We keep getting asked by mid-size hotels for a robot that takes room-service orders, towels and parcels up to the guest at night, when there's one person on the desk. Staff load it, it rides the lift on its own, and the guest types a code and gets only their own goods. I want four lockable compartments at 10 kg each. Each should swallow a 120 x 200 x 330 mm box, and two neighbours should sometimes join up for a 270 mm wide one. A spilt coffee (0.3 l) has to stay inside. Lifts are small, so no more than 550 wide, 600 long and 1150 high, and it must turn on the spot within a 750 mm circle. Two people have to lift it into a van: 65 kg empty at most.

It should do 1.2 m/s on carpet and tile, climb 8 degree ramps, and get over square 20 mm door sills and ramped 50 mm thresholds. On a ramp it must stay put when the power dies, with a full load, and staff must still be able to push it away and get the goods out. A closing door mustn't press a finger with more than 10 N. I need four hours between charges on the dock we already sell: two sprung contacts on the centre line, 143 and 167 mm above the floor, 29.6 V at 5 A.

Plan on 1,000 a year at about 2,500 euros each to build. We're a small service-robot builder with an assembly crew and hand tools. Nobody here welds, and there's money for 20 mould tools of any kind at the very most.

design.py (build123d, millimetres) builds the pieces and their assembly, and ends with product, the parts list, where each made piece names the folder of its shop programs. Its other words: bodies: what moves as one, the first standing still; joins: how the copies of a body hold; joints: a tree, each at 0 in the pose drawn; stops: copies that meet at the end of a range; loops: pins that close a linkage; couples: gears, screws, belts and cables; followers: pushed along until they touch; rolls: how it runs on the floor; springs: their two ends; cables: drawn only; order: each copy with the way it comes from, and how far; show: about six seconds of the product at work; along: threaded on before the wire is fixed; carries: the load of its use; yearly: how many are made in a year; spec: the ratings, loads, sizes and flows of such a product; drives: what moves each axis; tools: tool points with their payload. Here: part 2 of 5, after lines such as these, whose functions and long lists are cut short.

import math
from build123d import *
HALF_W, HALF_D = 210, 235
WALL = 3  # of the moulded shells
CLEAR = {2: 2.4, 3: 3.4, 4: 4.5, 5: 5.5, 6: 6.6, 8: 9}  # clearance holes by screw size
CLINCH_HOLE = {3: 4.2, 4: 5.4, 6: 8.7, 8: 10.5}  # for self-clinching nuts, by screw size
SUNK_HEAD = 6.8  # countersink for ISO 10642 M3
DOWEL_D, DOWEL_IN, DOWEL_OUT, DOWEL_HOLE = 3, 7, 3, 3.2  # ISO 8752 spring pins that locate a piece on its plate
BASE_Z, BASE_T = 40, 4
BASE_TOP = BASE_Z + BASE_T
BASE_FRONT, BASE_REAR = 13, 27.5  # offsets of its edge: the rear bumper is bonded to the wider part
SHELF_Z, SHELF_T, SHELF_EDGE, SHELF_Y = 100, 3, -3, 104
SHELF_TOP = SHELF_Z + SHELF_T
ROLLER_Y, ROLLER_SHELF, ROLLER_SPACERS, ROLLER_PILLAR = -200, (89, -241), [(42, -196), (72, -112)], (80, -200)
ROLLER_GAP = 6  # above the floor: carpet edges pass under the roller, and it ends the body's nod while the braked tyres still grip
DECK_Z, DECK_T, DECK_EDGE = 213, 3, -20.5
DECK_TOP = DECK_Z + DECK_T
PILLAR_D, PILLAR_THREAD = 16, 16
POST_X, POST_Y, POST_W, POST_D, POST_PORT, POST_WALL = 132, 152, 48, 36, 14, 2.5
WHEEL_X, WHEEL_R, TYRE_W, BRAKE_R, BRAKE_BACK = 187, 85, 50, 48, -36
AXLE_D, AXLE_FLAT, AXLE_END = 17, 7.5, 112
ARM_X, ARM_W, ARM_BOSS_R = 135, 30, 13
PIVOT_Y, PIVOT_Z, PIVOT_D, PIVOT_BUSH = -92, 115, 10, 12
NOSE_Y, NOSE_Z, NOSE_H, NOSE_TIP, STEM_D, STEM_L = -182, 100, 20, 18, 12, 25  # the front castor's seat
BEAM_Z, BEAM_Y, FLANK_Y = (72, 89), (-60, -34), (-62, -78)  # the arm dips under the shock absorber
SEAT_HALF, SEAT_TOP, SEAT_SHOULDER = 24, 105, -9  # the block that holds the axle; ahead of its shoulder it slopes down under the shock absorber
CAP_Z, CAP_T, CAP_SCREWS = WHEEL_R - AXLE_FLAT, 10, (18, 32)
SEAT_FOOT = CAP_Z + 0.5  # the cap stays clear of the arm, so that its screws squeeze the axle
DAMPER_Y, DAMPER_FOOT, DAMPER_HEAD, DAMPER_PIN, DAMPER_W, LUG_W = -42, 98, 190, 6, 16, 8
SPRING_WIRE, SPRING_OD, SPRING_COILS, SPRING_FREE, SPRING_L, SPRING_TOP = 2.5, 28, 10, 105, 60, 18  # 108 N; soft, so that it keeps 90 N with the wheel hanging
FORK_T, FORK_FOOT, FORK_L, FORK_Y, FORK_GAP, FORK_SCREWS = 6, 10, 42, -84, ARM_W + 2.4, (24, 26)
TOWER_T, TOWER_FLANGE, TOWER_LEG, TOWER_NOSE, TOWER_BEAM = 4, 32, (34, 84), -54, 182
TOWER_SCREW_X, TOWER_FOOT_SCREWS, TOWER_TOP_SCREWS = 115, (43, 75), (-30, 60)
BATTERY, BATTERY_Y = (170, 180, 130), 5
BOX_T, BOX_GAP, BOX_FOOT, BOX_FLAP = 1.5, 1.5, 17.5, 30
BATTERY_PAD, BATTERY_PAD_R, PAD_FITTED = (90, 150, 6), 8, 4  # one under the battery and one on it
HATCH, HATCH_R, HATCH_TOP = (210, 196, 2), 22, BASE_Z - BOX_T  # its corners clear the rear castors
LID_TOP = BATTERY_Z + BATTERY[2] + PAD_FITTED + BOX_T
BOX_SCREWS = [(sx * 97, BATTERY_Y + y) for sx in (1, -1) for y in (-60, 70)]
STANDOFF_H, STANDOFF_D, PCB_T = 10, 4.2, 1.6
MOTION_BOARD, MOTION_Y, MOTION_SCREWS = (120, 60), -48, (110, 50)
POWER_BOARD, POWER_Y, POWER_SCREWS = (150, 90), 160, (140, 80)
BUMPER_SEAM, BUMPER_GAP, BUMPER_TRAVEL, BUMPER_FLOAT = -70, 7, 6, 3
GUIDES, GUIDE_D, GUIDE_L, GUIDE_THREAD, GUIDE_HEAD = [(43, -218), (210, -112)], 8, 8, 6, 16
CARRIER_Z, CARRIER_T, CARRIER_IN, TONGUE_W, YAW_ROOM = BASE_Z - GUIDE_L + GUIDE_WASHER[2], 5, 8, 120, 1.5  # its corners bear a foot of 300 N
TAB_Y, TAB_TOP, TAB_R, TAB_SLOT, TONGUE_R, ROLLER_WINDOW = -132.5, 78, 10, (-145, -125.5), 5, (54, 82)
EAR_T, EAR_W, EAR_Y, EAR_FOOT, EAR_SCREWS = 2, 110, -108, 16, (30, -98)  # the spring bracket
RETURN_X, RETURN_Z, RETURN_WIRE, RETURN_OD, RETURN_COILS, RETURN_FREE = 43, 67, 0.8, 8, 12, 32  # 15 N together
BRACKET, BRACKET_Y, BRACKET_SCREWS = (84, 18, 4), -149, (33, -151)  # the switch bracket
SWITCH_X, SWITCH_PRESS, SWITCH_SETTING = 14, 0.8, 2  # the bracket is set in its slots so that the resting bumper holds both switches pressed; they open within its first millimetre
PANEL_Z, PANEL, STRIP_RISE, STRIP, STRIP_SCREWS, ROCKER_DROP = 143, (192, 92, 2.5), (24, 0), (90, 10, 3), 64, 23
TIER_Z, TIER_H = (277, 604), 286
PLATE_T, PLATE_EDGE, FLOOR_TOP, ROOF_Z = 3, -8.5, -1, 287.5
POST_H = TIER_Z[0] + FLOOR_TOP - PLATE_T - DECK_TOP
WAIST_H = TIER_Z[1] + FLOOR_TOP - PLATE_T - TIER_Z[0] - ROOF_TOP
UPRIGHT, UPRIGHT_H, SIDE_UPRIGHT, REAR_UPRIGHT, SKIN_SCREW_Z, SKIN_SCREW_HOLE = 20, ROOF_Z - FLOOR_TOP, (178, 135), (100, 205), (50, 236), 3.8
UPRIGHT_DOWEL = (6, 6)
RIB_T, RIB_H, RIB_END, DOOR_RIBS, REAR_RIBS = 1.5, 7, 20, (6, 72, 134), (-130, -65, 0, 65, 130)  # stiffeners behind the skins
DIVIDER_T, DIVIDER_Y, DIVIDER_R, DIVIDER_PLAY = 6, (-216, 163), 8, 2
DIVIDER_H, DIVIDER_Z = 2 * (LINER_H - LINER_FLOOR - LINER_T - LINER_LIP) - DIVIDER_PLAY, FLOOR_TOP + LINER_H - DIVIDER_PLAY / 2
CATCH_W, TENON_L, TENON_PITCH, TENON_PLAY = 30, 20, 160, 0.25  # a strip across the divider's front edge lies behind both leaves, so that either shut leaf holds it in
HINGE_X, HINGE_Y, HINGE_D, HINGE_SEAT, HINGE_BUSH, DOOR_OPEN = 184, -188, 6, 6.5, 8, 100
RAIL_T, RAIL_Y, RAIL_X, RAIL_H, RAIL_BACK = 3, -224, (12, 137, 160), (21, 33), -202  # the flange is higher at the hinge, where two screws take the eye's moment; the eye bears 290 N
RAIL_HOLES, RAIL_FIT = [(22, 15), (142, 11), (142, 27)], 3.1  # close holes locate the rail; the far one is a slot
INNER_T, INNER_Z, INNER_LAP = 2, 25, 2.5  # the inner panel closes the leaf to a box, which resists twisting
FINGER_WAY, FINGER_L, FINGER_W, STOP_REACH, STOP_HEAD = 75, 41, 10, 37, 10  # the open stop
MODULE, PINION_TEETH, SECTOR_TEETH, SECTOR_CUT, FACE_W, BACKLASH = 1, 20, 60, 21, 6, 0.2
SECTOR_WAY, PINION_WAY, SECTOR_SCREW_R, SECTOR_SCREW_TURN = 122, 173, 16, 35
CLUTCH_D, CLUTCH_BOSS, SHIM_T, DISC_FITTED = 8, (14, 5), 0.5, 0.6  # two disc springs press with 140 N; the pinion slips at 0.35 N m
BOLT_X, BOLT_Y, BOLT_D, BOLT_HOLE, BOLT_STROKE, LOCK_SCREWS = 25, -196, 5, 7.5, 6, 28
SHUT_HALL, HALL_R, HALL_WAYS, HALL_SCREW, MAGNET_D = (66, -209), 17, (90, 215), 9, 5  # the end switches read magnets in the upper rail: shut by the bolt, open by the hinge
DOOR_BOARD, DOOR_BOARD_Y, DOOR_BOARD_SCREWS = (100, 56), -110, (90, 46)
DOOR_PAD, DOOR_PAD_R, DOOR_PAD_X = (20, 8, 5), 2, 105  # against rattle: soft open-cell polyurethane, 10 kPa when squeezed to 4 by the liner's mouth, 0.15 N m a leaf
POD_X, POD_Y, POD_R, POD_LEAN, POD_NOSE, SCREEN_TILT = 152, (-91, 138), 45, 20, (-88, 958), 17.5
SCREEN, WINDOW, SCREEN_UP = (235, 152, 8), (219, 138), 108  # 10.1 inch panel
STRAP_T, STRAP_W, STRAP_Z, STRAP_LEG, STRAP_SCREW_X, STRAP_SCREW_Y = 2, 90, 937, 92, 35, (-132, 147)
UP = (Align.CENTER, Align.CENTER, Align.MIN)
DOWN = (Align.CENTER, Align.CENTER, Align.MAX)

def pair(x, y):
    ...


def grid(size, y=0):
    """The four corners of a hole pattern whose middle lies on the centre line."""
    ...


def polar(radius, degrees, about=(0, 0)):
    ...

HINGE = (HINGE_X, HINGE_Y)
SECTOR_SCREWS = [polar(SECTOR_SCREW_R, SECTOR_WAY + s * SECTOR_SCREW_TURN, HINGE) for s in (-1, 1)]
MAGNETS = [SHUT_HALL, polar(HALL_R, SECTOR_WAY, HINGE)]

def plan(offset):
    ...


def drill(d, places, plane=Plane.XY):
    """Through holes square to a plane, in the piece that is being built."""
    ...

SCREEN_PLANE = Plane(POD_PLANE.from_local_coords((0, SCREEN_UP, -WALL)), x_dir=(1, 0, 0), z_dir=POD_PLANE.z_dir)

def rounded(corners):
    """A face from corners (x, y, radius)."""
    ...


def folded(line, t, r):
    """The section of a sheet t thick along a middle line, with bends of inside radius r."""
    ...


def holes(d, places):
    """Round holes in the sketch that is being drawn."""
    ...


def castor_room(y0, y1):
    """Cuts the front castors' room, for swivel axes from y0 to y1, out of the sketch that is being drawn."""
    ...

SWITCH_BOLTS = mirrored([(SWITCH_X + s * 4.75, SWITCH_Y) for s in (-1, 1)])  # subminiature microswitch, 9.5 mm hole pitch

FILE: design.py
def make_bumper_carrier():
    t, root, r = CARRIER_T, TAB_Y - CARRIER_T - TAB_R, GUIDE_D / 2
    outer, inner = plan(BASE_REAR), plan(CARRIER_IN)
    tab = folded([(root - 5, CARRIER_Z + t / 2), (TAB_Y - t / 2, CARRIER_Z + t / 2), (TAB_Y - t / 2, TAB_TOP)], t, TAB_R)
    half, apex, end = r + BUMPER_FLOAT, r * math.sqrt(2), -r - BUMPER_TRAVEL
    vee = rounded([(0, apex, 1.5), (-half, apex - half, 2), (-half, end, 2), (half, end, 2), (half, apex - half, 2)])  # its flanks are the seat, its far side the stop
    with BuildPart() as carrier:
        with BuildSketch(Plane.XY.offset(CARRIER_Z)) as blank:
            add(outer)
            add(inner, mode=Mode.SUBTRACT)
            castor_room(0, -BUMPER_TRAVEL - 0.5)
            fillet(blank.vertices(Select.LAST), 20)
            with Locations((0, BUMPER_SEAM - BUMPER_GAP + 200)):
                Rectangle(600, 400, mode=Mode.SUBTRACT)
            with Locations((0, root)):
                Rectangle(TONGUE_W, root + HALF_D + BASE_FRONT, align=(Align.CENTER, Align.MAX))
            fillet(blank.vertices(Select.LAST).group_by(Axis.Y)[0], TONGUE_R)
            with Locations(*pair(GUIDES[1][0] + 3, GUIDES[1][1] - BUMPER_TRAVEL / 2)):
                RectangleRounded(32, 30, 6)
            with Locations((0, ROLLER_Y - BUMPER_TRAVEL / 2)):
                RectangleRounded(ROLLER_WINDOW[0], ROLLER_WINDOW[1] + BUMPER_TRAVEL, 6, mode=Mode.SUBTRACT)
            with Locations(*pair(*GUIDES[1])):
                add(vee, mode=Mode.SUBTRACT)
            for (x, y), d in ((GUIDES[0], GUIDE_D), (ROLLER_SPACERS[0], BUTTON_HEADS[6][0])):  # the front guides and the shelf screws' heads touch nowhere
                with Locations(*pair(x, y - BUMPER_TRAVEL / 2)):
                    RectangleRounded(d + 2 * (BUMPER_FLOAT + YAW_ROOM), d + BUMPER_TRAVEL + 2, 3, mode=Mode.SUBTRACT)
        extrude(amount=t)
        with BuildSketch(Plane.YZ):
            add(tab)
        extrude(amount=TONGUE_W / 2, both=True)
        with BuildSketch(Plane.XZ.offset(-TAB_Y)):
            with Locations(*pair(RETURN_X, RETURN_Z)):
                SlotCenterToCenter(2 * BUMPER_FLOAT, 5)
        extrude(amount=t, mode=Mode.SUBTRACT)
    return carrier.part


def make_switch_bracket():
    """Ahead of the carrier's tab, under the two bumper switches."""
    with BuildPart() as bracket:
        with BuildSketch(Plane.XY.offset(BASE_TOP)):
            with Locations((0, BRACKET_Y)):
                RectangleRounded(*BRACKET[:2], 3)
            with Locations(*pair(*BRACKET_SCREWS)):
                SlotCenterToCenter(SWITCH_SETTING, CLEAR[4], rotation=90, mode=Mode.SUBTRACT)
            holes(2, SWITCH_BOLTS)
        extrude(amount=BRACKET[2])
    return bracket.part


def make_spring_bracket():
    """Behind the carrier's tab, with a stud for each return spring."""
    t = EAR_T
    section = folded([(EAR_Y + EAR_FOOT, BASE_TOP + t / 2), (EAR_Y - t / 2, BASE_TOP + t / 2), (EAR_Y - t / 2, TAB_TOP)], t, t)
    with BuildPart() as bracket:
        with BuildSketch(Plane.YZ):
            add(section)
        extrude(amount=EAR_W / 2, both=True)
        drill(CLEAR[4], pair(*EAR_SCREWS))
        drill(4, pair(RETURN_X, RETURN_Z), Plane.XZ)
    return bracket.part


def make_battery_box():
    """A hood over the battery; its feet are clamped between base plate and hatch."""
    t, top = BOX_T, LID_TOP - BOX_T / 2
    x, y = (BATTERY[0] + t) / 2 + BOX_GAP, (BATTERY[1] + t) / 2 + BOX_GAP
    foot = HATCH_TOP + t / 2
    hood = folded([(-x - BOX_FOOT, foot), (-x, foot), (-x, top), (x, top), (x, foot), (x + BOX_FOOT, foot)], t, t)
    flaps = folded([(BATTERY_Y - y, top - BOX_FLAP), (BATTERY_Y - y, top), (BATTERY_Y + y, top), (BATTERY_Y + y, top - BOX_FLAP)], t, t)
    with BuildPart() as box:
        with BuildSketch(Plane.XZ.offset(-BATTERY_Y)):
            add(hood)
        extrude(amount=y - 2.5 * t, both=True)
        with BuildSketch(Plane.YZ):
            add(flaps)
        extrude(amount=x - 2.5 * t, both=True)
        drill(CLEAR[4], BOX_SCREWS)
    return box.part


def make_right_tower():
    """A gallows between base plate and deck, from which the shock absorber hangs."""
    t, tip = TOWER_T, ARM_X + TOWER_T / 2 - TOWER_FLANGE + 1
    section = folded([(tip, BASE_TOP + t / 2), (ARM_X, BASE_TOP + t / 2), (ARM_X, DECK_Z - t / 2), (tip, DECK_Z - t / 2)], t, 2 * t)
    web = rounded([(TOWER_LEG[0], BASE_Z, 0), (TOWER_LEG[1], BASE_Z, 0), (TOWER_LEG[1], DECK_TOP, 0), (TOWER_NOSE, DECK_TOP, 0), (TOWER_NOSE, TOWER_BEAM, 6), (TOWER_LEG[0], TOWER_BEAM, 30)])
    with BuildPart() as tower:
        with BuildSketch(Plane.XZ):
            add(section)
        extrude(amount=100, both=True)
        with BuildSketch(Plane.YZ):
            add(web)
            holes(DAMPER_PIN + 0.2, [(DAMPER_Y, DAMPER_HEAD)])
        extrude(amount=HALF_W, mode=Mode.INTERSECT)
        for z, ys in ((BASE_TOP, TOWER_FOOT_SCREWS), (DECK_Z - t, TOWER_TOP_SCREWS)):
            with Locations(*[(TOWER_SCREW_X, y, z) for y in ys]):
                Cylinder(CLINCH_HOLE[6] / 2, t, align=UP, mode=Mode.SUBTRACT)
    return tower.part


def make_left_tower():
    with BuildPart() as tower:
        add(mirror(make_right_tower(), Plane.YZ, mode=Mode.PRIVATE))
    return tower.part


def make_axle_cap():
    """Clamps the hub motor's shaft into the arm by its flat, and so takes its torque."""
    with BuildPart() as cap:
        with BuildSketch():
            RectangleRounded(ARM_W, 2 * SEAT_HALF, 4)
            holes(CLEAR[5], grid(CAP_SCREWS))
        extrude(amount=CAP_T)
    return cap.part


def make_right_rail():
    """Under the right-hand leaf, and turned over on top of the left-hand one: hinge eye, bolt hole and the sector's seat."""
    t, root, (x0, step, x1), (low, high) = RAIL_T, RAIL_Y + 2 * RAIL_T, RAIL_X, RAIL_H
    flange = folded([(RAIL_Y + t / 2, high), (RAIL_Y + t / 2, t / 2), (root + 1, t / 2)], t, t)
    leg = rounded([(x0, root, 0), (HINGE_X - 12, root, 10), (HINGE_X + 5, HINGE_Y - 12, 20), (HINGE_X + 9, HINGE_Y + 4, 10), (HINGE_X + 7, HINGE_Y + 23, 5), (HINGE_X - 21, HINGE_Y + 19, 6),
                   (HINGE_X - 29, HINGE_Y, 20), (HINGE_X - 29, RAIL_BACK, 5), (BOLT_X + 14, RAIL_BACK, 5), (BOLT_X + 9, BOLT_Y + 9, 6), (x0, BOLT_Y + 9, 6)])
    with BuildPart() as rail:
        with BuildSketch():
            add(leg)
            holes(HINGE_BUSH - 0.02, [HINGE])
            holes(BOLT_HOLE, [(BOLT_X, BOLT_Y)])
            holes(3, SECTOR_SCREWS)
            holes(MAGNET_D + 0.1, MAGNETS)
        extrude(amount=t)
        with BuildSketch(Plane.YZ.offset(x0)):
            add(flange)
        extrude(amount=x1 - x0)
        with BuildSketch(Plane.XZ.offset(-RAIL_Y)):
            with Locations((step, low)):
                RectangleRounded(step, high, 2, align=(Align.MAX, Align.MIN))
            with Locations(RAIL_HOLES[0]):
                SlotCenterToCenter(1, RAIL_FIT)
            with Locations(*RAIL_HOLES[1:]):
                Circle(RAIL_FIT / 2)
        extrude(amount=-t, mode=Mode.SUBTRACT)
    return rail.part


def make_left_rail():
    with BuildPart() as rail:
        add(mirror(make_right_rail(), Plane.YZ, mode=Mode.PRIVATE))
    return rail.part


def make_door_stop():
    """Screwed onto a leaf's lower rail, and turned over for the left-hand leaf: its finger meets a screw head on the floor."""

    def finger(out, side):
        return polar(side, FINGER_WAY + 90, polar(out, FINGER_WAY, HINGE))

    half = FINGER_W / 2
    plate = rounded([(*finger(-9, -10), 8), (*finger(10, -10), 20), (*finger(FINGER_L, -half), 3), (*finger(FINGER_L, half), 2), (*finger(STOP_REACH - 10, half), 6), (*finger(8, 23), 8), (*finger(-6, 23), 7)])
    with BuildPart() as stop:
        with BuildSketch():
            add(plate)
            holes(HINGE_BUSH + 0.1, [HINGE])
            holes(CLEAR[3], SECTOR_SCREWS)
        extrude(amount=RAIL_T)
    return stop.part


def make_door_panel():
    """Cemented onto the leaf's ribs."""
    with BuildPart() as panel:
        with BuildSketch(Plane.XZ.offset(HALF_D - WALL - RIB_H)):
            with Locations(((DOOR_RIBS[0] + DOOR_RIBS[-1]) / 2, TIER_H / 2)):
                RectangleRounded(DOOR_RIBS[-1] - DOOR_RIBS[0] + INNER_LAP, TIER_H - 2 * INNER_Z + INNER_LAP, 2)
        extrude(amount=-INNER_T)
    return panel.part


def make_screen_strap():
    """Backs the touchscreen against a finger's push."""
    t, slope = STRAP_T, math.tan(math.radians(SCREEN_TILT))
    on, z = SCREEN_PLANE.offset(-SCREEN[2] - t / 2).origin, STRAP_Z - t / 2
    section = folded([(STRAP_SCREW_Y[0] - 7, z), (on.Y - (on.Z - z) / slope, z), (STRAP_LEG, on.Z + (STRAP_LEG - on.Y) * slope), (STRAP_LEG, z), (STRAP_SCREW_Y[1] + 7, z)], t, t)
    with BuildPart() as strap:
        with BuildSketch(Plane.YZ):
            add(section)
        extrude(amount=STRAP_W / 2, both=True)
        drill(CLEAR[3], [p for y in STRAP_SCREW_Y for p in pair(STRAP_SCREW_X, y)], Plane.XY.offset(z))
    return strap.part


def make_charge_strip():
    with BuildPart() as strip:
        with BuildSketch():
            SlotOverall(*STRIP[:2])
        extrude(amount=STRIP[2])
        with Locations(*[(x, 0, STRIP[2]) for x, _ in pair(STRIP_SCREWS / 2, 0)]):
            CounterSinkHole(CLEAR[3] / 2, SUNK_HEAD / 2, counter_sink_angle=90)
    return strip.part


def make_divider():
    with BuildPart() as divider:
        with BuildSketch(Plane.YZ):
            with Locations((sum(DIVIDER_Y) / 2, DIVIDER_Z)):
                RectangleRounded(DIVIDER_Y[1] - DIVIDER_Y[0], DIVIDER_H, DIVIDER_R)
            with Locations((DIVIDER_Y[0], DIVIDER_Z)), GridLocations(0, TENON_PITCH, 1, 2):  # tenons for the catch
                Rectangle(DIVIDER_T, TENON_L, align=(Align.MAX, Align.CENTER))
            holes(28, [(DIVIDER_Y[0] + 25, DIVIDER_Z)])  # finger hole
        extrude(amount=DIVIDER_T / 2, both=True)
    return divider.part


def make_divider_catch():
    """Cut from the divider's sheet, and cemented onto its front edge and tenons."""
    with BuildPart() as catch:
        with BuildSketch():
            RectangleRounded(CATCH_W, DIVIDER_H - 2 * DIVIDER_R, DIVIDER_R)
            with GridLocations(0, TENON_PITCH, 1, 2):
                Rectangle(DIVIDER_T + TENON_PLAY, TENON_L + TENON_PLAY, mode=Mode.SUBTRACT)
        extrude(amount=DIVIDER_T)
    return catch.part


def make_door_pad():
    with BuildPart() as pad:
        with BuildSketch():
            RectangleRounded(*DOOR_PAD[:2], DOOR_PAD_R)
        extrude(amount=DOOR_PAD[2])
    return pad.part


def make_battery_pad():
    with BuildPart() as pad:
        with BuildSketch():
            RectangleRounded(*BATTERY_PAD[:2], BATTERY_PAD_R)
        extrude(amount=BATTERY_PAD[2])
    return pad.part


# ---------------------------------------------------------------- profiles, turned and milled pieces

PORT_THREAD = 12  # depth of the M6 threads in posts, uprights and spacers


def tap_ends(length, places):
    """M6 threads in both ends of the piece that is being built."""
    for z, align in ((0, UP), (length, DOWN)):
        with Locations(*[(x, y, z) for x, y in places]):
            Cylinder(3, PORT_THREAD, align=align, mode=Mode.SUBTRACT)


def post_section():
    with BuildSketch() as section:
        RectangleRounded(POST_W, POST_D, 4)
        RectangleRounded(POST_W - 2 * POST_WALL, POST_D - 2 * POST_WALL, 1.5, mode=Mode.SUBTRACT)
        with Locations(*pair(POST_PORT, 0)):
            Circle(5.5)
            Rectangle(POST_WALL, POST_D - POST_WALL)
        holes(5, pair(POST_PORT, 0))
    return section.sketch


def make_post():
    with BuildPart() as post:
        extrude(post_section(), amount=POST_H)
        tap_ends(POST_H, pair(POST_PORT, 0))
    return post.part

def upright_section():
    with BuildSketch() as section:
        RectangleRounded(UPRIGHT, UPRIGHT, 1.5)
        RectangleRounded(UPRIGHT - 3.6, UPRIGHT - 3.6, 0.5, mode=Mode.SUBTRACT)
        for turn in (45, -45):
            Rectangle(1.25 * UPRIGHT, 1.8, rotation=turn)
        Circle(4.8)
        with Locations(UPRIGHT_DOWEL):
            Circle(3.2)
        holes(5, [(0, 0)])
        holes(DOWEL_D - 0.5, [UPRIGHT_DOWEL])
    return section.sketch


def make_upright():
    with BuildPart() as upright:
        extrude(upright_section(), amount=UPRIGHT_H)
        tap_ends(UPRIGHT_H, [(0, 0)])
        for z, align in ((0, UP), (UPRIGHT_H, DOWN)):
            blind(DOWEL_D, DOWEL_IN, [UPRIGHT_DOWEL], z, align)
        drill(SKIN_SCREW_HOLE, [(0, z - FLOOR_TOP) for z in SKIN_SCREW_Z], Plane.YZ)
    return upright.part


FORK_EYE = (PIVOT_Z - BASE_TOP, FORK_Y + FORK_L / 2 - PIVOT_Y)  # above the fork's foot, and from its rear end


def fork_section():
    inside, top = FORK_GAP / 2, FORK_EYE[0] + ARM_BOSS_R
    half = [(inside + FORK_T, 0, 1), (inside + FORK_T, top, 1), (inside, top, 1), (inside, FORK_FOOT, 4)]
    return rounded(half + [(-x, y, r) for x, y, r in half[::-1]])


def fork_foot():
    """Where the four screws and the two spring pins lie in the fork's foot, as (x, z)."""
    return grid(FORK_SCREWS, FORK_L / 2), [(0, (FORK_L + way * FORK_SCREWS[1]) / 2) for way in (-1, 1)]


def make_pivot_fork():
    """A length of U section; z runs forward from its rear end."""
    screws, dowels = fork_foot()
    with BuildPart() as fork:
        extrude(fork_section(), amount=FORK_L)
        drill(PIVOT_D, [FORK_EYE], Plane.YZ)
        for d, places in ((6, screws), (DOWEL_D, dowels)):
            with BuildSketch(Plane.XZ):
                with Locations(*places):
                    Circle(d / 2)
            extrude(amount=-FORK_FOOT - 4, mode=Mode.SUBTRACT)
    return fork.part


SPACER_H, PILLAR_H, END_CHAMFER, TAP_ROOM = SHELF_Z - BASE_TOP, DECK_Z - SHELF_TOP, 0.5, 6
SPACER_SIZES, PILLAR_SIZES = (SPACER_H, 6, 5, PORT_THREAD), (PILLAR_H, 8, 6.8, PILLAR_THREAD)  # length; size, drill and depth of the threads
COLUMN_SIZES = (DECK_Z - BASE_TOP, *PILLAR_SIZES[1:])


def tapped_bar(length, size, tap_drill, depth):
    with BuildPart() as bar:
        Cylinder(PILLAR_D / 2, length, align=UP)
        chamfer(bar.edges().filter_by(GeomType.CIRCLE), END_CHAMFER)
        for z, align in ((0, UP), (length, DOWN)):
            with Locations((0, 0, z)):
                Cylinder(size / 2, depth, align=align, mode=Mode.SUBTRACT)
                Cylinder(tap_drill / 2, depth + TAP_ROOM, align=align, mode=Mode.SUBTRACT)
    return bar.part


def make_shelf_spacer():
    return tapped_bar(*SPACER_SIZES)


def make_pillar():
    return tapped_bar(*PILLAR_SIZES)


def make_column():
    return tapped_bar(*COLUMN_SIZES)


def make_tier_spacer():
    with BuildPart() as spacer:
        Cylinder(PILLAR_D / 2, WAIST_H, align=UP)
        chamfer(spacer.edges().filter_by(GeomType.CIRCLE), END_CHAMFER)
        drill(5, [(0, 0)])
        tap_ends(WAIST_H, [(0, 0)])
    return spacer.part


# Clip pins: shank, head diameter and height, grip, the groove's diameter and width (DIN 6799; DIN 471 on the clutch hub), and what stands beyond it
PIVOT_PIN = (PIVOT_D - 0.04, 15, 1.5, FORK_GAP + 2 * FORK_T + 0.2, 8, 1.1, 2)
DAMPER_PIN_SIZES = (DAMPER_PIN - 0.04, 9, 2, DAMPER_W + 0.2, 5, 0.8, 2)
CLUTCH_STACK = FACE_W + SHIM_T + 2 * DISC_FITTED
CLUTCH_HUB, CLUTCH_BORE = (CLUTCH_D - 0.03, *CLUTCH_BOSS, CLUTCH_STACK - 0.1, 7.6, 0.9, 1.1), 6.02


def clip_pin(d, head, high, grip, groove, wide, beyond):
    end = grip + wide + beyond
    with BuildPart() as body:
        with BuildSketch(Plane.XZ):
            Polygon((0, -high), (head / 2, -high), (head / 2, 0), (d / 2, 0), (d / 2, grip), (groove / 2, grip), (groove / 2, grip + wide), (d / 2, grip + wide),
                    (d / 2, end - END_CHAMFER), (d / 2 - END_CHAMFER, end), (0, end), align=None)
        revolve(axis=Axis.Z)
    return body.part


def make_pivot_pin():
    return clip_pin(*PIVOT_PIN)


def make_damper_pin():
    return clip_pin(*DAMPER_PIN_SIZES)


def make_clutch_hub():
    """Held on the motor shaft's flat by a set screw; the pinion turns on its sleeve, and is pressed against its boss."""
    blank = clip_pin(*CLUTCH_HUB)
    with BuildPart() as hub:
        add(blank)
        drill(CLUTCH_BORE, [(0, 0)])
        with Locations(Plane((0, 0, -CLUTCH_BOSS[1] / 2), z_dir=(1, 0, 0))):
            Cylinder(1.5, CLUTCH_BOSS[0], align=UP, mode=Mode.SUBTRACT)  # M3
    return hub.part


CAP_THREAD, CAP_DRILL = 11, 15


def arm_outline(lug):
    """The swing arm from the side, as (y, z), with or without the thin lug that the shock absorber straddles."""
    tip, top, seat, (belly, beam) = NOSE_Y - NOSE_TIP, PIVOT_Z + ARM_BOSS_R, AXLE_D / 2 + 0.05, BEAM_Z
    flank = FLANK_Y[0] + (FLANK_Y[1] - FLANK_Y[0]) * (DAMPER_FOOT - beam) / (top - beam)
    ridge = [(-29, 92.2, 6.2), (DAMPER_Y + 6, DAMPER_FOOT + 9, 6), (DAMPER_Y - 6, DAMPER_FOOT + 9, 6), (flank, DAMPER_FOOT, 6.2)] if lug else [(BEAM_Y[1], beam, 10), (FLANK_Y[0], beam, 8.5)]
    under = [(tip, NOSE_Z, 2), (PIVOT_Y - 2, NOSE_Z, 20), (BEAM_Y[0], belly, 10), (BEAM_Y[1], belly, 10), (-SEAT_HALF - 2, SEAT_FOOT, 8.5), (SEAT_HALF, SEAT_FOOT, 1)]
    back = [(FLANK_Y[1], top, 10), (PIVOT_Y - ARM_BOSS_R, top, 30), (NOSE_Y + NOSE_TIP, NOSE_Z + NOSE_H, 30), (tip, NOSE_Z + NOSE_H, 4)]
    with BuildSketch() as side:
        add(rounded([*under, (SEAT_HALF, SEAT_TOP, 3), (SEAT_SHOULDER, SEAT_TOP, 8), *ridge, *back]))
        with Locations((0, WHEEL_R + AXLE_D / 2 - seat - 10)):
            SlotCenterToCenter(20, 2 * seat, rotation=90, mode=Mode.SUBTRACT)
    return side.sketch


def make_swing_arm():
    body, lug = Plane.YZ * arm_outline(False), Plane.YZ * arm_outline(True)
    with BuildPart() as arm:
        extrude(body, amount=ARM_W / 2, both=True)
        extrude(lug - body, amount=LUG_W / 2, both=True)
        drill(PIVOT_BUSH - 0.02, [(PIVOT_Y, PIVOT_Z)], Plane.YZ)
        chamfer(arm.edges().filter_by(GeomType.CIRCLE).filter_by(lambda e: abs(2 * e.radius - PIVOT_BUSH) < 0.1 and e.is_closed), END_CHAMFER)
        drill(DAMPER_PIN + 0.1, [(DAMPER_Y, DAMPER_FOOT)], Plane.YZ)
        drill(STEM_D, [(0, NOSE_Y)])  # M12
        with Locations(*[(x, y, SEAT_FOOT) for x, y in grid(CAP_SCREWS)]):
            Cylinder(2.5, CAP_THREAD, align=UP, mode=Mode.SUBTRACT)
            Cylinder(2.1, CAP_DRILL, align=UP, mode=Mode.SUBTRACT)
    return arm.part


def coil(outer, wire, length):
    with BuildPart() as spring:
        with BuildSketch():
            Circle(outer / 2)
            holes(outer - 2 * wire, [(0, 0)])
        extrude(amount=length)
    return spring.part


RETURN_L = EAR_Y - EAR_T - TAB_Y


def make_suspension_spring():
    return coil(SPRING_OD, SPRING_WIRE, SPRING_L)


def make_return_spring():
    return coil(RETURN_OD, RETURN_WIRE, RETURN_L)


# ---------------------------------------------------------------- door gears


def gear_edges(teeth, numbers):
    """Involute teeth of 20 degrees, tooth 0 along +x, each followed by its gap."""
    pitch = MODULE * teeth / 2
    base, tip, root = pitch * math.cos(math.radians(20)), pitch + MODULE, pitch - 1.25 * MODULE

    def half(r):
        involute = lambda angle: math.tan(angle) - angle
        return math.degrees((math.pi * MODULE - BACKLASH) / (4 * pitch) + involute(math.radians(20)) - involute(math.acos(min(base / r, 1))))

    start, edges = max(base, root), []
    radii = [start + (tip - start) * k / 4 for k in range(5)]
    for n in numbers:
        a, step = n * 360 / teeth, 360 / teeth
        if start > root:
            edges += [Edge.make_line(polar(root, a + s * half(start)), polar(start, a + s * half(start))) for s in (-1, 1)]
        edges += [Edge.make_spline([Vector(polar(r, a + s * half(r))) for r in radii]) for s in (-1, 1)]
        edges.append(Edge.make_three_point_arc(polar(tip, a - half(tip)), polar(tip, a), polar(tip, a + half(tip))))
        if n != numbers[-1] or len(numbers) == teeth:
            edges.append(Edge.make_three_point_arc(polar(root, a + half(start)), polar(root, a + step / 2), polar(root, a + step - half(start))))
    return edges, root, half(start)


PINION_BORE = CLUTCH_D + 0.2


def make_door_pinion():
    teeth = Face(Wire(gear_edges(PINION_TEETH, range(PINION_TEETH))[0]))
    with BuildPart() as pinion:
        extrude(teeth, amount=FACE_W, dir=(0, 0, 1))
        with BuildSketch():  # cored from below
            Circle(7.3)
            holes(12, [(0, 0)])
        extrude(amount=FACE_W / 2, mode=Mode.SUBTRACT)
        drill(PINION_BORE, [(0, 0)])
    return pinion.part


def make_door_sector():
    each_way, hub = SECTOR_CUT // 2, 7
    edges, root, half = gear_edges(SECTOR_TEETH, range(-each_way, each_way + 1))
    end = each_way * 360 / SECTOR_TEETH + half
    edges += [Edge.make_line(polar(root, s * end), polar(hub, s * (end + 75))) for s in (-1, 1)]
    edges.append(Edge.make_three_point_arc(polar(hub, end + 75), (-hub, 0), polar(hub, -end - 75)))
    teeth = Face(Wire(edges))
    with BuildPart() as sector:
        extrude(teeth, amount=FACE_W, dir=(0, 0, 1))
        with BuildSketch():  # cored from below
            Circle(root - 2)
            holes(2 * hub - 1, [(0, 0)])
        extrude(amount=FACE_W / 2, mode=Mode.SUBTRACT)
        drill(HINGE_BUSH + 0.1, [(0, 0)])
        drill(CLEAR[3], [polar(SECTOR_SCREW_R, s * SECTOR_SCREW_TURN) for s in (-1, 1)])
    return sector.part


# ---------------------------------------------------------------- circuit boards

# Where each plug sits on its board: upright on the power board; lying at an edge, mouth outward, on the others
POWER_PLUGS = {"battery": (-63, 3), "drive": (-22, -33), "charge": (-60, 31), "switch": (-24, 37), "head": (-9, 37), "stop": (8, 37), "doors": (29, 37), "brakes": (52, 37), "gauge": (18, -38), "computer": (32, -38), "motion": (52, -38)}
MOTION_PLUGS = {"sonar 5": (-44, -30), "sonar 3": (-33, -30), "drop 2": (-22, -30), "bumper 2": (-11, -30), "sonar 1": (0, -30), "bumper 1": (11, -30), "drop 1": (22, -30), "sonar 2": (33, -30), "sonar 4": (44, -30),
                "fan": (-60, -10), "computer": (-60, 10), "driver": (60, 14), "power": (60, -6)}
DOOR_PLUGS = {"motor 1": (30, -28), "motor 2": (-30, -28), "lock 1": (10, -28), "lock 2": (-10, -28), "shut 1": (50, -7), "shut 2": (-50, -7), "open 1": (50, 7), "open 2": (-50, 7),
              "bus in": (-22, 28), "bus out": (2, 28), "light": (24, 28)}


def edge_way(size, at):
    """The way out of the edge on which a plug lies."""
    return (math.copysign(1, at[0]), 0) if abs(at[0]) == size[0] / 2 else (0, math.copysign(1, at[1]))


def circuit_board(size, screws):
    with BuildPart() as board:
        with BuildSketch():
            RectangleRounded(*size, 2)
            holes(3.2, grid(screws))
        extrude(amount=PCB_T)
    return board.part


def make_power_board():
    return circuit_board(POWER_BOARD, POWER_SCREWS)


def make_motion_board():
    return circuit_board(MOTION_BOARD, MOTION_SCREWS)


def make_door_board():
    return circuit_board(DOOR_BOARD, DOOR_BOARD_SCREWS)


# ---------------------------------------------------------------- catalogue units

CASTOR_D = 75  # wheel diameter
CASTOR_W = 25  # tread width
CASTOR_H = 100  # total height, floor to plate top
CASTOR_PL = 77  # plate length
CASTOR_PW = 67  # plate width
CASTOR_PT = 2.5  # plate thickness
CASTOR_HX = 61.5  # bolt holes apart, along the plate's length
CASTOR_HY = 51.5  # bolt holes apart, along its width
CASTOR_HOLE = 8.2  # bolt hole
CASTOR_OFF = 30  # axle behind the swivel axis
CASTOR_HUB = 32  # hub length, between the fork's legs
CASTOR_AXLE = 8  # axle bolt
CASTOR_T = 2.5  # fork sheet thickness
CASTOR_RACE = 50  # diameter of the swivel bearing
CASTOR_RH = 9  # height of the swivel bearing


def castor_head(top):
    """The fixed half of the swivel bearing, under a plate or a stem."""
    with BuildPart() as head:
        add(top)
        with Locations((0, 0, -CASTOR_PT)):  # upper ball race
            Cone(0.36 * CASTOR_RACE, 0.46 * CASTOR_RACE, 0.45 * CASTOR_RH, rotation=(180, 0, 0), align=(Align.CENTER, Align.CENTER, Align.MIN))
        floor = CASTOR_PT + CASTOR_RH + CASTOR_T
        with Locations((0, 0, -floor / 2 - 0.2)):  # king pin, riveted under the fork
            Cylinder(CASTOR_AXLE / 2 + 1, floor + 0.4 - CASTOR_PT)
        with Locations((0, 0, -floor - 0.2)):
            Cone(0.8 * CASTOR_AXLE + 1, 0.6 * CASTOR_AXLE, 0.3 * CASTOR_AXLE, rotation=(180, 0, 0), align=(Align.CENTER, Align.CENTER, Align.MIN))
    return head.part


def make_castor_plate():
    with BuildPart() as plate:
        Box(CASTOR_PL, CASTOR_PW, CASTOR_PT, align=DOWN)
        fillet(plate.edges().filter_by(Axis.Z), 2.5 * CASTOR_PT)
        with GridLocations(CASTOR_HX, CASTOR_HY, 2, 2):
            Hole(CASTOR_HOLE / 2)
        Cylinder(0.8 * CASTOR_AXLE, CASTOR_PT, mode=Mode.SUBTRACT)  # the pin's head lies sunk in the plate
    return castor_head(plate.part)


def make_castor_stem():
    with BuildPart() as stem:
        with BuildSketch():
            RegularPolygon(15, 6, major_radius=False)
        extrude(amount=-CASTOR_PT)
        Cylinder(STEM_D / 2, STEM_L, align=UP)
        chamfer(stem.edges().sort_by(Axis.Z)[-1], 1)
    return castor_head(stem.part)


def make_castor_fork(trail=CASTOR_OFF):
    top, axle = -CASTOR_PT - CASTOR_RH, CASTOR_D / 2 - CASTOR_H
    with BuildPart() as fork:
        with BuildSketch(Plane.YZ):  # bent sheet: a crown and two legs
            with Locations((0, top - CASTOR_H)):
                RectangleRounded(CASTOR_HUB + 2 * CASTOR_T, 2 * CASTOR_H, 2.5 * CASTOR_T)
                RectangleRounded(CASTOR_HUB, 2 * CASTOR_H - 2 * CASTOR_T, 1.5 * CASTOR_T, mode=Mode.SUBTRACT)
        extrude(amount=2 * CASTOR_D, both=True)
        with BuildSketch(Plane.XZ):  # outline from the side
            with Locations((-trail, axle)):
                Circle(1.3 * CASTOR_AXLE)
            with Locations((0, top - CASTOR_RH / 2)):
                Rectangle(CASTOR_RACE, CASTOR_RH)
            make_hull()
        extrude(amount=CASTOR_D, both=True, mode=Mode.INTERSECT)
        with Locations((0, 0, top)):  # lower ball race
            Cone(CASTOR_RACE / 2, 0.46 * CASTOR_RACE, 0.5 * CASTOR_RH, align=(Align.CENTER, Align.CENTER, Align.MIN))
        with Locations((0, 0, top)):
            Cylinder(CASTOR_AXLE / 2 + 1.1, 3 * CASTOR_RH, mode=Mode.SUBTRACT)
        with Locations(Location((-trail, 0, axle), (90, 0, 0))):
            Cylinder(CASTOR_AXLE / 2, CASTOR_HUB + 2 * CASTOR_T + 1.6 * CASTOR_AXLE)
        for side in (-1, 1):  # bolt head and nut
            with BuildSketch(Plane((-trail, side * (CASTOR_HUB / 2 + CASTOR_T), axle), (1, 0, 0), (0, side, 0))):
                RegularPolygon(0.8 * CASTOR_AXLE, 6, major_radius=False)
            extrude(amount=0.65 * CASTOR_AXLE)
    return fork.part


def make_castor_wheel(trail=CASTOR_OFF):
    with BuildPart() as wheel:
        with Locations(Location((-trail, 0, CASTOR_D / 2 - CASTOR_H), (90, 0, 0))):
            Cylinder(CASTOR_D / 2, CASTOR_W)
        fillet(wheel.edges().filter_by(GeomType.CIRCLE), 0.16 * CASTOR_W)
        for side in (-1, 1):
            with Locations(Location((-trail, side * CASTOR_W / 2, CASTOR_D / 2 - CASTOR_H), (90, 0, 0))):
                Cylinder(0.38 * CASTOR_D, 0.06 * CASTOR_W, mode=Mode.SUBTRACT)  # the rim lies in from the tread
                Cylinder(0.33 * CASTOR_D, 0.6 * CASTOR_W, mode=Mode.SUBTRACT)
        with Locations(Location((-trail, 0, CASTOR_D / 2 - CASTOR_H), (90, 0, 0))):
            Cylinder(0.9 * CASTOR_AXLE + 2, CASTOR_HUB - 0.4)
            Cylinder(CASTOR_AXLE / 2 + 0.1, 2 * CASTOR_HUB, mode=Mode.SUBTRACT)
    return wheel.part


ROLLER_D = 75  # wheel diameter
ROLLER_W = 25  # tread width
ROLLER_H = SHELF_Z - ROLLER_GAP  # height from the tread to the plate's top
ROLLER_L = 77  # plate length, along the way it rolls
ROLLER_B = 67  # plate width
ROLLER_T = 2.5  # thickness of plate and legs
ROLLER_HX = 61.5  # hole spacing along the length
ROLLER_HY = 51.5  # hole spacing across, to the slots' middles
ROLLER_HOLE = 8.5  # width of the bolt holes
ROLLER_SLOT = 0  # how far a bolt can shift in its slot, 0 for a round hole
ROLLER_TURN = 90  # the slots' angle from the plate's length
ROLLER_HUB = 29  # room between the legs, the hub's length
ROLLER_AXLE = 8  # axle diameter
ROLLER_RIM = 56  # inside diameter of the tread ring
ROLLER_ROUND = 0.22  # rounding of the tread's edges, as a share of its width


def make_roller_bracket():
    z = ROLLER_D / 2 - ROLLER_H
    with BuildPart() as bracket:
        with Locations((0, 0, -ROLLER_T / 2)):
            Box(ROLLER_L, ROLLER_B, ROLLER_T)
        fillet(bracket.edges().filter_by(Axis.Z), ROLLER_L * 0.08)
        with BuildSketch():
            for s, t in [(-1, -1), (-1, 1), (1, -1), (1, 1)]:
                with Locations((s * ROLLER_HX / 2, t * ROLLER_HY / 2)):
                    RectangleRounded(ROLLER_HOLE + ROLLER_SLOT, ROLLER_HOLE, ROLLER_HOLE * 0.499, rotation=s * t * ROLLER_TURN)
        extrude(amount=-ROLLER_T, mode=Mode.SUBTRACT)
        for s in (-1, 1):  # the legs taper from the plate to the axle
            with BuildSketch(Plane.XZ.offset(s * (ROLLER_HUB + ROLLER_T) / 2)):
                with Locations((0, -ROLLER_T / 2)):
                    Rectangle(ROLLER_L * 0.56, ROLLER_T)
                with Locations((0, z)):
                    Circle(ROLLER_AXLE * 1.3)
                make_hull()
            extrude(amount=ROLLER_T / 2, both=True)
            with BuildSketch(Plane.XZ.offset(s * (ROLLER_HUB / 2 + ROLLER_T + ROLLER_AXLE * 0.3))):  # bolt head and nut
                with Locations((0, z)):
                    RegularPolygon(ROLLER_AXLE * 0.8, 6, major_radius=False)
            extrude(amount=ROLLER_AXLE * 0.3, both=True)
        with Locations(Location((0, 0, z), (90, 0, 0))):
            Cylinder(ROLLER_AXLE / 2, ROLLER_HUB + 2 * ROLLER_T)
    return bracket.part


def make_roller_wheel():
    with BuildPart() as wheel:
        with Locations(Location((0, 0, ROLLER_D / 2 - ROLLER_H), (90, 0, 0))):
            Cylinder(ROLLER_D / 2, ROLLER_W)
            fillet(wheel.edges().filter_by(GeomType.CIRCLE), ROLLER_W * ROLLER_ROUND)
            Cylinder(ROLLER_RIM / 2, ROLLER_W, mode=Mode.SUBTRACT)
            Cylinder(ROLLER_RIM / 2, ROLLER_W * 0.4)  # the wheel's web, set in from the tread
            Cylinder(ROLLER_AXLE * 1.15, ROLLER_HUB - 0.4)
            Cylinder(ROLLER_AXLE / 2 + 0.1, ROLLER_HUB, mode=Mode.SUBTRACT)
    return wheel.part


WORM_BOX_L = 46  # gearbox length
WORM_BOX_W = 32  # gearbox width
WORM_BOX_H = 25  # gearbox height
WORM_END = 14.5  # from the shaft to the gearbox's far end
WORM_MOTOR = 24.4  # motor diameter
WORM_MOTOR_L = 31  # motor length
WORM_SHAFT = 6  # output shaft's diameter
WORM_OUT = 14  # shaft beyond the mounting face
WORM_FLAT = 5.5  # shaft across its flat
WORM_FLAT_L = 11  # length of the flat
WORM_BACK = 0  # shaft beyond the other side (0 = one shaft end)
WORM_BOSS = 10  # diameter of the bush round the shaft
WORM_BOSS_H = 0.8  # height of that bush
WORM_HX = 33  # fixing holes, along the gearbox
WORM_HY = 18  # fixing holes, across
WORM_SCREW = 3  # fixing thread, metric coarse
WORM_DEEP = 5  # depth of the thread


def make_worm_gearbox():
    mid = WORM_END - WORM_BOX_L / 2
    with BuildPart() as gearbox:
        with Locations((mid, 0, -WORM_BOX_H / 2)):
            Box(WORM_BOX_L, WORM_BOX_W, WORM_BOX_H)
        fillet(gearbox.edges().filter_by(Axis.Z), 3)
        with BuildSketch(Plane.XY.offset(-2)):
            with Locations((mid, 0)):
                RectangleRounded(WORM_BOX_L, WORM_BOX_W, 3)
                RectangleRounded(WORM_BOX_L - 0.8, WORM_BOX_W - 0.8, 2.6, mode=Mode.SUBTRACT)
        extrude(amount=-0.4, mode=Mode.SUBTRACT)  # the joint under the cover plate
        with Locations((0, 0, WORM_BOSS_H / 2)):
            Cylinder(WORM_BOSS / 2, WORM_BOSS_H)
        with Locations((0, 0, -WORM_BOX_H / 2)):
            Cylinder(WORM_SHAFT / 2 + 0.05, 2 * WORM_BOX_H, mode=Mode.SUBTRACT)
        with Locations(*[(mid + x * WORM_HX / 2, y * WORM_HY / 2, -WORM_DEEP / 2) for x in (-1, 1) for y in (-1, 1)]):
            Cylinder(WORM_SCREW / 2, WORM_DEEP, mode=Mode.SUBTRACT)
    return gearbox.part


def make_worm_motor():
    back = WORM_END - WORM_BOX_L - WORM_MOTOR_L
    with BuildPart() as motor:
        with Locations(Location((back + WORM_MOTOR_L / 2, 0, -WORM_BOX_H / 2), (0, 90, 0))):
            Cylinder(WORM_MOTOR / 2, WORM_MOTOR_L)
        fillet(motor.faces().sort_by(Axis.X)[0].edges(), 1.5)
        with Locations(Location((back - 1.2, 0, -WORM_BOX_H / 2), (0, 90, 0))):
            Cylinder(WORM_MOTOR * 0.2, 2.4)  # the rear bearing
    return motor.part


def make_worm_tags():
    back = WORM_END - WORM_BOX_L - WORM_MOTOR_L
    with BuildPart() as tags:
        with Locations((back - 4, WORM_MOTOR * 0.33, -WORM_BOX_H / 2), (back - 4, -WORM_MOTOR * 0.33, -WORM_BOX_H / 2)):
            Box(8, 0.5, 2.8)
            Cylinder(0.6, 3, rotation=(90, 0, 0), mode=Mode.SUBTRACT)
    return tags.part


def make_worm_shaft():
    with BuildPart() as shaft:
        with Locations((0, 0, (WORM_OUT - WORM_BOX_H - WORM_BACK) / 2)):
            Cylinder(WORM_SHAFT / 2, WORM_OUT + WORM_BOX_H + WORM_BACK)
        chamfer(shaft.edges().filter_by(GeomType.CIRCLE), 0.4)
        with Locations((WORM_FLAT, 0, WORM_OUT - WORM_FLAT_L / 2)):
            Box(WORM_SHAFT, WORM_SHAFT, WORM_FLAT_L, mode=Mode.SUBTRACT)
        if WORM_BACK:
            with Locations((WORM_FLAT, 0, WORM_FLAT_L / 2 - WORM_BOX_H - WORM_BACK)):
                Box(WORM_SHAFT, WORM_SHAFT, WORM_FLAT_L, mode=Mode.SUBTRACT)
    return shaft.part


ESTOP_D = 16  # threaded body in the hole
ESTOP_COLLAR = 20  # collar diameter
ESTOP_COLLAR_H = 5  # collar height
ESTOP_HEAD = 30  # mushroom head diameter
ESTOP_HEAD_H = 14  # head height
ESTOP_RISE = 27  # head's top above the panel, without a key
ESTOP_TRAVEL = 4  # travel to the latch
ESTOP_KEY_D = 0  # lock barrel in the head, 0 for twist release
ESTOP_PANEL = 2  # panel thickness that it is drawn for
ESTOP_MAX_PANEL = 3.5  # thickest panel
ESTOP_NUT = 20  # fixing ring diameter
ESTOP_NUT_H = 4  # fixing ring height
ESTOP_DEEP = 28  # depth behind the panel's front, without solder tabs
ESTOP_BLOCK_W = 8.8  # width of one contact block
ESTOP_BLOCK_L = 17.8  # length of the contact blocks
ESTOP_BLOCKS = 2  # contact blocks side by side
ESTOP_SCREW = 0  # head of a terminal screw, turned from behind (0: solder tabs)
ESTOP_TERM_W = 2.8  # solder tab's width (0: screw terminals)
ESTOP_TERM_T = 0.5  # solder tab's thickness
ESTOP_TERM_L = 6  # solder tab's length


def make_estop_body():
    with BuildPart() as body:
        Cylinder(ESTOP_COLLAR / 2, ESTOP_COLLAR_H, align=(Align.CENTER, Align.CENTER, Align.MIN))
        fillet(body.edges().group_by(Axis.Z)[-1], 1.2)
        Cylinder(ESTOP_D / 2, ESTOP_MAX_PANEL + ESTOP_NUT_H + 2, rotation=(180, 0, 0), align=(Align.CENTER, Align.CENTER, Align.MIN))
        with Locations((0, 0, ESTOP_COLLAR_H)):
            Cylinder(0.41 * ESTOP_D + 0.15, 2 * ESTOP_TRAVEL + 2, mode=Mode.SUBTRACT)  # the head's stem slides here
    return body.part


def make_estop_head():
    with BuildPart() as head:
        with Locations((0, 0, ESTOP_RISE - ESTOP_HEAD_H / 2)):
            Cylinder(ESTOP_HEAD / 2, ESTOP_HEAD_H)
        fillet(head.edges().group_by(Axis.Z)[-1], 0.5 * ESTOP_HEAD_H)
        fillet(head.edges().group_by(Axis.Z)[0], 1.5)
        with Locations((0, 0, ESTOP_COLLAR_H - 0.8)):
            Cylinder(0.41 * ESTOP_D, ESTOP_RISE - ESTOP_COLLAR_H - 2, align=(Align.CENTER, Align.CENTER, Align.MIN))
        if ESTOP_KEY_D:
            with Locations((0, 0, ESTOP_RISE - 1)):
                Cylinder(ESTOP_KEY_D / 2, 5, align=(Align.CENTER, Align.CENTER, Align.MIN))
            with Locations((0, 0, ESTOP_RISE + 4)):
                Box(2, 0.55 * ESTOP_KEY_D, 6, mode=Mode.SUBTRACT)  # keyway
        else:
            with BuildSketch(Plane.XY.offset(ESTOP_RISE)):  # arrows that show the way to turn
                for a in (0, 120, 240):
                    SlotArc(CenterArc((0, 0), 0.19 * ESTOP_HEAD, a, 60), 0.035 * ESTOP_HEAD)
                    with Locations(Location((0.19 * ESTOP_HEAD * math.cos(math.radians(a)), 0.19 * ESTOP_HEAD * math.sin(math.radians(a)), 0), (0, 0, a + 30))):
                        RegularPolygon(0.07 * ESTOP_HEAD, 3)
            extrude(amount=-0.7, mode=Mode.SUBTRACT)
    return head.part


def make_estop_nut():
    with BuildPart() as nut:
        with Locations((0, 0, -ESTOP_PANEL - ESTOP_NUT_H / 2)):
            Cylinder(ESTOP_NUT / 2, ESTOP_NUT_H)
            with PolarLocations(ESTOP_NUT / 2, 12):
                Cylinder(0.05 * ESTOP_NUT, ESTOP_NUT_H, mode=Mode.SUBTRACT)
            Cylinder(ESTOP_D / 2, ESTOP_NUT_H, mode=Mode.SUBTRACT)
    return nut.part


def make_estop_contacts():
    top = -ESTOP_MAX_PANEL - ESTOP_NUT_H - 2
    with BuildPart() as contacts:
        with Locations((0, 0, top - 3)):
            Box(ESTOP_COLLAR, ESTOP_COLLAR, 6)  # coupling on the body's end
        fillet(contacts.edges().filter_by(Axis.Z), 2)
        with Locations((0, 0, (top - 6 - ESTOP_DEEP) / 2)):
            with GridLocations(ESTOP_BLOCK_W, 0, ESTOP_BLOCKS, 1):
                Box(ESTOP_BLOCK_W - 0.3, ESTOP_BLOCK_L, ESTOP_DEEP + top - 6)
        if ESTOP_SCREW:
            with GridLocations(ESTOP_BLOCK_W, ESTOP_BLOCK_L, ESTOP_BLOCKS, 2):
                with Locations((0, 0, 8 - ESTOP_DEEP)):
                    Box(4.5, 12, 4.5, mode=Mode.SUBTRACT)  # the wire goes in at the block's end
            with GridLocations(ESTOP_BLOCK_W, ESTOP_BLOCK_L - 10, ESTOP_BLOCKS, 2):
                with Locations((0, 0, -ESTOP_DEEP)):
                    Cylinder(ESTOP_SCREW / 2 + 0.5, 6, mode=Mode.SUBTRACT)
                with Locations((0, 0, 2.2 - ESTOP_DEEP)):
                    Cylinder(ESTOP_SCREW / 2, 2.4)  # terminal screw, sunk
                with Locations((0, 0, 1 - ESTOP_DEEP)):
                    Box(ESTOP_SCREW, 1, 1.6, mode=Mode.SUBTRACT)
        else:
            with Locations((0, 0, -ESTOP_DEEP - ESTOP_TERM_L / 2)):
                with GridLocations(ESTOP_BLOCK_W, ESTOP_BLOCK_L - 1.6 * ESTOP_TERM_W, ESTOP_BLOCKS, 2):
                    Box(ESTOP_TERM_W, ESTOP_TERM_T, ESTOP_TERM_L)
    return contacts.part


PUSH_BARREL = 16  # barrel thread, major diameter
PUSH_HEAD = 18  # head diameter
PUSH_HEAD_H = 2  # head height
PUSH_BUTTON = 12  # button diameter
PUSH_RAISE = 0.3  # how far the button stands above the head
PUSH_TRAVEL = 2.5  # button travel
PUSH_THREAD_L = 15  # threaded length behind the panel's front
PUSH_DEPTH = 26  # depth behind the panel's front, without the tabs
PUSH_TABS = [[-4.0, 0], [0, 0], [4.0, 0]]  # tabs' places, x and y
PUSH_TAB_L = 7  # tab length
PUSH_NUT = 18  # nut across flats
PUSH_PANEL = 2  # panel thickness for which the nut is drawn
PUSH_RING = []  # diameter of the light ring, on lit sizes


def make_push_body():
    with BuildPart() as body:
        with Locations((0, 0, PUSH_HEAD_H / 2)):
            Cylinder(PUSH_HEAD / 2, PUSH_HEAD_H)
        chamfer(body.edges().sort_by(Axis.Z)[-1], 0.8)
        with Locations((0, 0, -PUSH_THREAD_L / 2)):
            Cylinder(PUSH_BARREL / 2, PUSH_THREAD_L)
        with Locations((0, 0, -PUSH_DEPTH / 2)):
            Cylinder(PUSH_BARREL / 2 - 1, PUSH_DEPTH)  # plastic switch block
        with Locations(*[(x, y, -PUSH_DEPTH - PUSH_TAB_L / 2) for x, y in PUSH_TABS]):
            Box(0.5, 2.2 if PUSH_BARREL < 14 else 2.8, PUSH_TAB_L)
        with Locations(*[Location((x, y, -PUSH_DEPTH - PUSH_TAB_L + 2), (0, 90, 0)) for x, y in PUSH_TABS]):
            Cylinder(0.6, 1, mode=Mode.SUBTRACT)
        for ring in PUSH_RING:  # light ring round the button
            with Locations((0, 0, PUSH_HEAD_H)):
                Cylinder(ring / 2, 0.5, mode=Mode.SUBTRACT)
        with Locations((0, 0, PUSH_HEAD_H - 2.6 - PUSH_TRAVEL)):
            Cylinder(PUSH_BUTTON / 2 + 0.1, 9, align=(Align.CENTER, Align.CENTER, Align.MIN), mode=Mode.SUBTRACT)
    return body.part


def make_push_button():
    with BuildPart() as button:
        with Locations((0, 0, PUSH_HEAD_H - 2.5)):
            Cylinder(PUSH_BUTTON / 2, 2.5 + PUSH_RAISE, align=(Align.CENTER, Align.CENTER, Align.MIN))
        fillet(button.edges().sort_by(Axis.Z)[-1], 0.25)
    return button.part


def make_push_nut():
    with BuildPart() as nut:
        with BuildSketch(Plane.XY.offset(-PUSH_PANEL)):
            RegularPolygon(PUSH_NUT / 2, 6, major_radius=False)
            Circle(PUSH_BARREL / 2 + 0.04, mode=Mode.SUBTRACT)
        extrude(amount=-3)
    return nut.part


MICRO_L = 19.8  # case length
MICRO_H = 10.2  # case height
MICRO_T = 6.4  # case thickness
MICRO_BELOW = 2.9  # mounting holes above the case's foot
MICRO_PITCH = 9.5  # between the mounting holes
MICRO_HOLE = 2.35  # mounting hole
MICRO_PX = -2.5  # plunger from the middle, along x
MICRO_PD = 2  # plunger diameter
MICRO_TX = [-8, 0.8, 8]  # terminals along x
MICRO_TERM_W = 3.2  # terminal width
MICRO_TERM_L = 6.4  # terminal length
MICRO_TERM_T = 0.5  # terminal thickness
MICRO_EYE = 1.6  # hole in the terminal, 0 for none
MICRO_FREE = 8.9  # actuator's top at rest, above the holes


def make_micro_case():
    top = MICRO_H - MICRO_BELOW
    with BuildPart() as case:
        with Locations((0, top - MICRO_H / 2, MICRO_T / 2)):
            Box(MICRO_L, MICRO_H, MICRO_T)
        chamfer(case.edges().filter_by(Axis.Z), 0.4)
        with Locations((-MICRO_PITCH / 2, 0, MICRO_T / 2), (MICRO_PITCH / 2, 0, MICRO_T / 2)):
            Cylinder(MICRO_HOLE / 2, MICRO_T, mode=Mode.SUBTRACT)
        with Locations(Location((MICRO_PX, top - 1, MICRO_T / 2), (90, 0, 0))):
            Cylinder(MICRO_PD / 2 + 0.05, 2.4, mode=Mode.SUBTRACT)  # the plunger's guide
        with BuildSketch(Plane.XY.offset(MICRO_T - 1.2)):
            with Locations((0, top - MICRO_H / 2)):
                Rectangle(MICRO_L, MICRO_H)
                Rectangle(MICRO_L - 0.4, MICRO_H - 0.4, mode=Mode.SUBTRACT)
        extrude(amount=0.15, mode=Mode.SUBTRACT)  # joint of case and cover
    return case.part


def make_micro_plunger():
    foot = MICRO_H - MICRO_BELOW - 1.2
    with BuildPart() as plunger:
        with Locations(Location((MICRO_PX, (MICRO_FREE + foot) / 2, MICRO_T / 2), (90, 0, 0))):
            Cylinder(MICRO_PD / 2, MICRO_FREE - foot)
        fillet(plunger.edges().group_by(Axis.Y)[-1], MICRO_PD / 5)
    return plunger.part


def make_micro_terminals():
    with BuildPart() as tabs:
        with Locations(*[(x, -MICRO_BELOW - MICRO_TERM_L / 2, MICRO_T / 2) for x in MICRO_TX]):
            Box(MICRO_TERM_T, MICRO_TERM_L, MICRO_TERM_W)
        if MICRO_EYE:
            with Locations(*[Location((x, -MICRO_BELOW - MICRO_TERM_L + 2.2, MICRO_T / 2), (0, 90, 0)) for x in MICRO_TX]):
                Cylinder(MICRO_EYE / 2, 2, mode=Mode.SUBTRACT)
    return tabs.part


ROCKER_HOLE = 20  # hole in the panel
ROCKER_BEZEL = 23  # bezel's diameter
ROCKER_LIP = 2  # bezel's height above the panel
ROCKER_PANEL_MIN = 0.8  # thinnest panel
ROCKER_PANEL_MAX = 2.5  # thickest panel
ROCKER_DEPTH = 14  # body behind the panel's front, without terminals
ROCKER_BALL = 16.6  # rocker's diameter
ROCKER_TIP = 10  # rocker's tilt to either side
ROCKER_TABS = [(0, -3.5), (0, 3.5)]  # terminals' places
ROCKER_TAB = 4.8  # terminals' width
ROCKER_TAB_T = 0.8  # terminals' thickness
ROCKER_TAB_L = 8  # terminals' length

def make_rocker_body():
    r, down = ROCKER_HOLE / 2 - 0.15, (Align.CENTER, Align.CENTER, Align.MAX)
    with BuildPart() as body:
        Cylinder(ROCKER_BEZEL / 2, ROCKER_LIP, align=(Align.CENTER, Align.CENTER, Align.MIN))
        fillet(body.edges().group_by(Axis.Z)[-1], ROCKER_LIP / 2)
        Cylinder(r, ROCKER_DEPTH, align=down)
        with BuildSketch(Plane.XZ):
            for s in (-1, 1):
                with BuildLine():
                    Polyline((s * (r - 1), -ROCKER_PANEL_MIN), (s * (r + 0.15), -ROCKER_PANEL_MIN), (s * (r + 0.9), -ROCKER_PANEL_MAX - 0.4), (s * (r - 0.2), -ROCKER_DEPTH + 1), (s * (r - 1), -ROCKER_DEPTH + 1), close=True)
                make_face()
        extrude(amount=2.5, both=True)  # sprung wings: their slope grips the hole's back edge at any panel thickness
        Sphere(ROCKER_BALL / 2 + 0.2, mode=Mode.SUBTRACT)  # the seat that the rocker tips in
        with Locations(*[(x, y, 0.5 - ROCKER_DEPTH) for x, y in ROCKER_TABS]):
            Box(ROCKER_TAB, ROCKER_TAB_T, ROCKER_TAB_L + 0.5, align=down)
        with Locations(*[Location((x, y, 3 - ROCKER_DEPTH - ROCKER_TAB_L), (90, 0, 0)) for x, y in ROCKER_TABS]):
            Cylinder(ROCKER_TAB / 6, 2, mode=Mode.SUBTRACT)
    return body.part


def make_rocker_rocker():
    r, up = ROCKER_BALL / 2, ROCKER_LIP - 0.2
    with BuildPart() as rocker:
        with Locations(Location((0, 0, 0), (ROCKER_TIP, 0, 0))):
            Sphere(r)  # a ball cut to a rocker, so that it tips in its seat without a gap
            with Locations((0, 0, -r / 2)):
                Box(2 * r, 2 * r, r, align=(Align.CENTER, Align.CENTER, Align.MAX), mode=Mode.SUBTRACT)
            for side, align in ((1, Align.MIN), (-1, Align.MAX)):
                with Locations(Location((0, 0, up), (side * ROCKER_TIP, 0, 0))):
                    Box(3 * r, 3 * r, 2 * r, align=(Align.CENTER, align, Align.MIN), mode=Mode.SUBTRACT)
            with Locations(Location((0, 0, up), (ROCKER_TIP, 0, 0))):
                with Locations((0, r / 2, 0)):
                    Box(r / 12, r / 3, 0.4, mode=Mode.SUBTRACT)  # I
            with Locations(Location((0, 0, up), (-ROCKER_TIP, 0, 0))):
                with Locations((0, -r / 2, 0)):
                    Torus(r / 6, r / 24, mode=Mode.SUBTRACT)  # O
    return rocker.part


CAM_LOCK_D = 19  # barrel's thread
CAM_LOCK_FLAT = 16  # barrel across its two flats
CAM_LOCK_L = 16  # barrel length under the head
CAM_LOCK_HEAD = 23  # head diameter
CAM_LOCK_HEADH = 2.5  # head height
CAM_LOCK_PLUG = 13  # plug diameter
CAM_LOCK_AF = 22  # nut across flats
CAM_LOCK_NUT = 3  # nut thickness
CAM_LOCK_KEYW = 7.5  # key blade width
CAM_LOCK_KEYL = 16  # key blade length in the plug
CAM_LOCK_DRUM = (26, 12)  # case of the cable drum, on the barrel's end
CAM_LOCK_REACH = 24  # from the axis to the ends of the cable nozzles
CAM_LOCK_WIRE = -CAM_LOCK_L - CAM_LOCK_DRUM[1] / 2  # where the cables lie along the axis


def make_cam_lock_barrel():
    with BuildPart() as barrel:
        Cylinder(CAM_LOCK_D / 2, CAM_LOCK_L, align=DOWN)
        Box(CAM_LOCK_D, CAM_LOCK_FLAT, 2 * CAM_LOCK_L, mode=Mode.INTERSECT)
        Cylinder(CAM_LOCK_HEAD / 2, CAM_LOCK_HEADH, align=UP)
        chamfer(barrel.edges().group_by(Axis.Z)[-1], 0.4 * CAM_LOCK_HEADH)
        Cylinder(CAM_LOCK_PLUG / 2 + 0.05, 3 * CAM_LOCK_L, mode=Mode.SUBTRACT)
    return barrel.part


def make_cam_lock_plug():
    with BuildPart() as plug:
        with Locations((0, 0, CAM_LOCK_HEADH)):
            Cylinder(CAM_LOCK_PLUG / 2, CAM_LOCK_HEADH + CAM_LOCK_L - 0.1, align=DOWN)
            Box(2.3, CAM_LOCK_KEYW + 0.3, 2 * CAM_LOCK_KEYL + 1, mode=Mode.SUBTRACT)  # keyway
    return plug.part


def make_cam_lock_nut():
    with BuildPart() as nut:
        with BuildSketch(Plane.XY.offset(-WALL)):
            RegularPolygon(CAM_LOCK_AF / 2, 6, major_radius=False)
            Circle(CAM_LOCK_D / 2 + 0.05, mode=Mode.SUBTRACT)
        extrude(amount=-CAM_LOCK_NUT)
    return nut.part
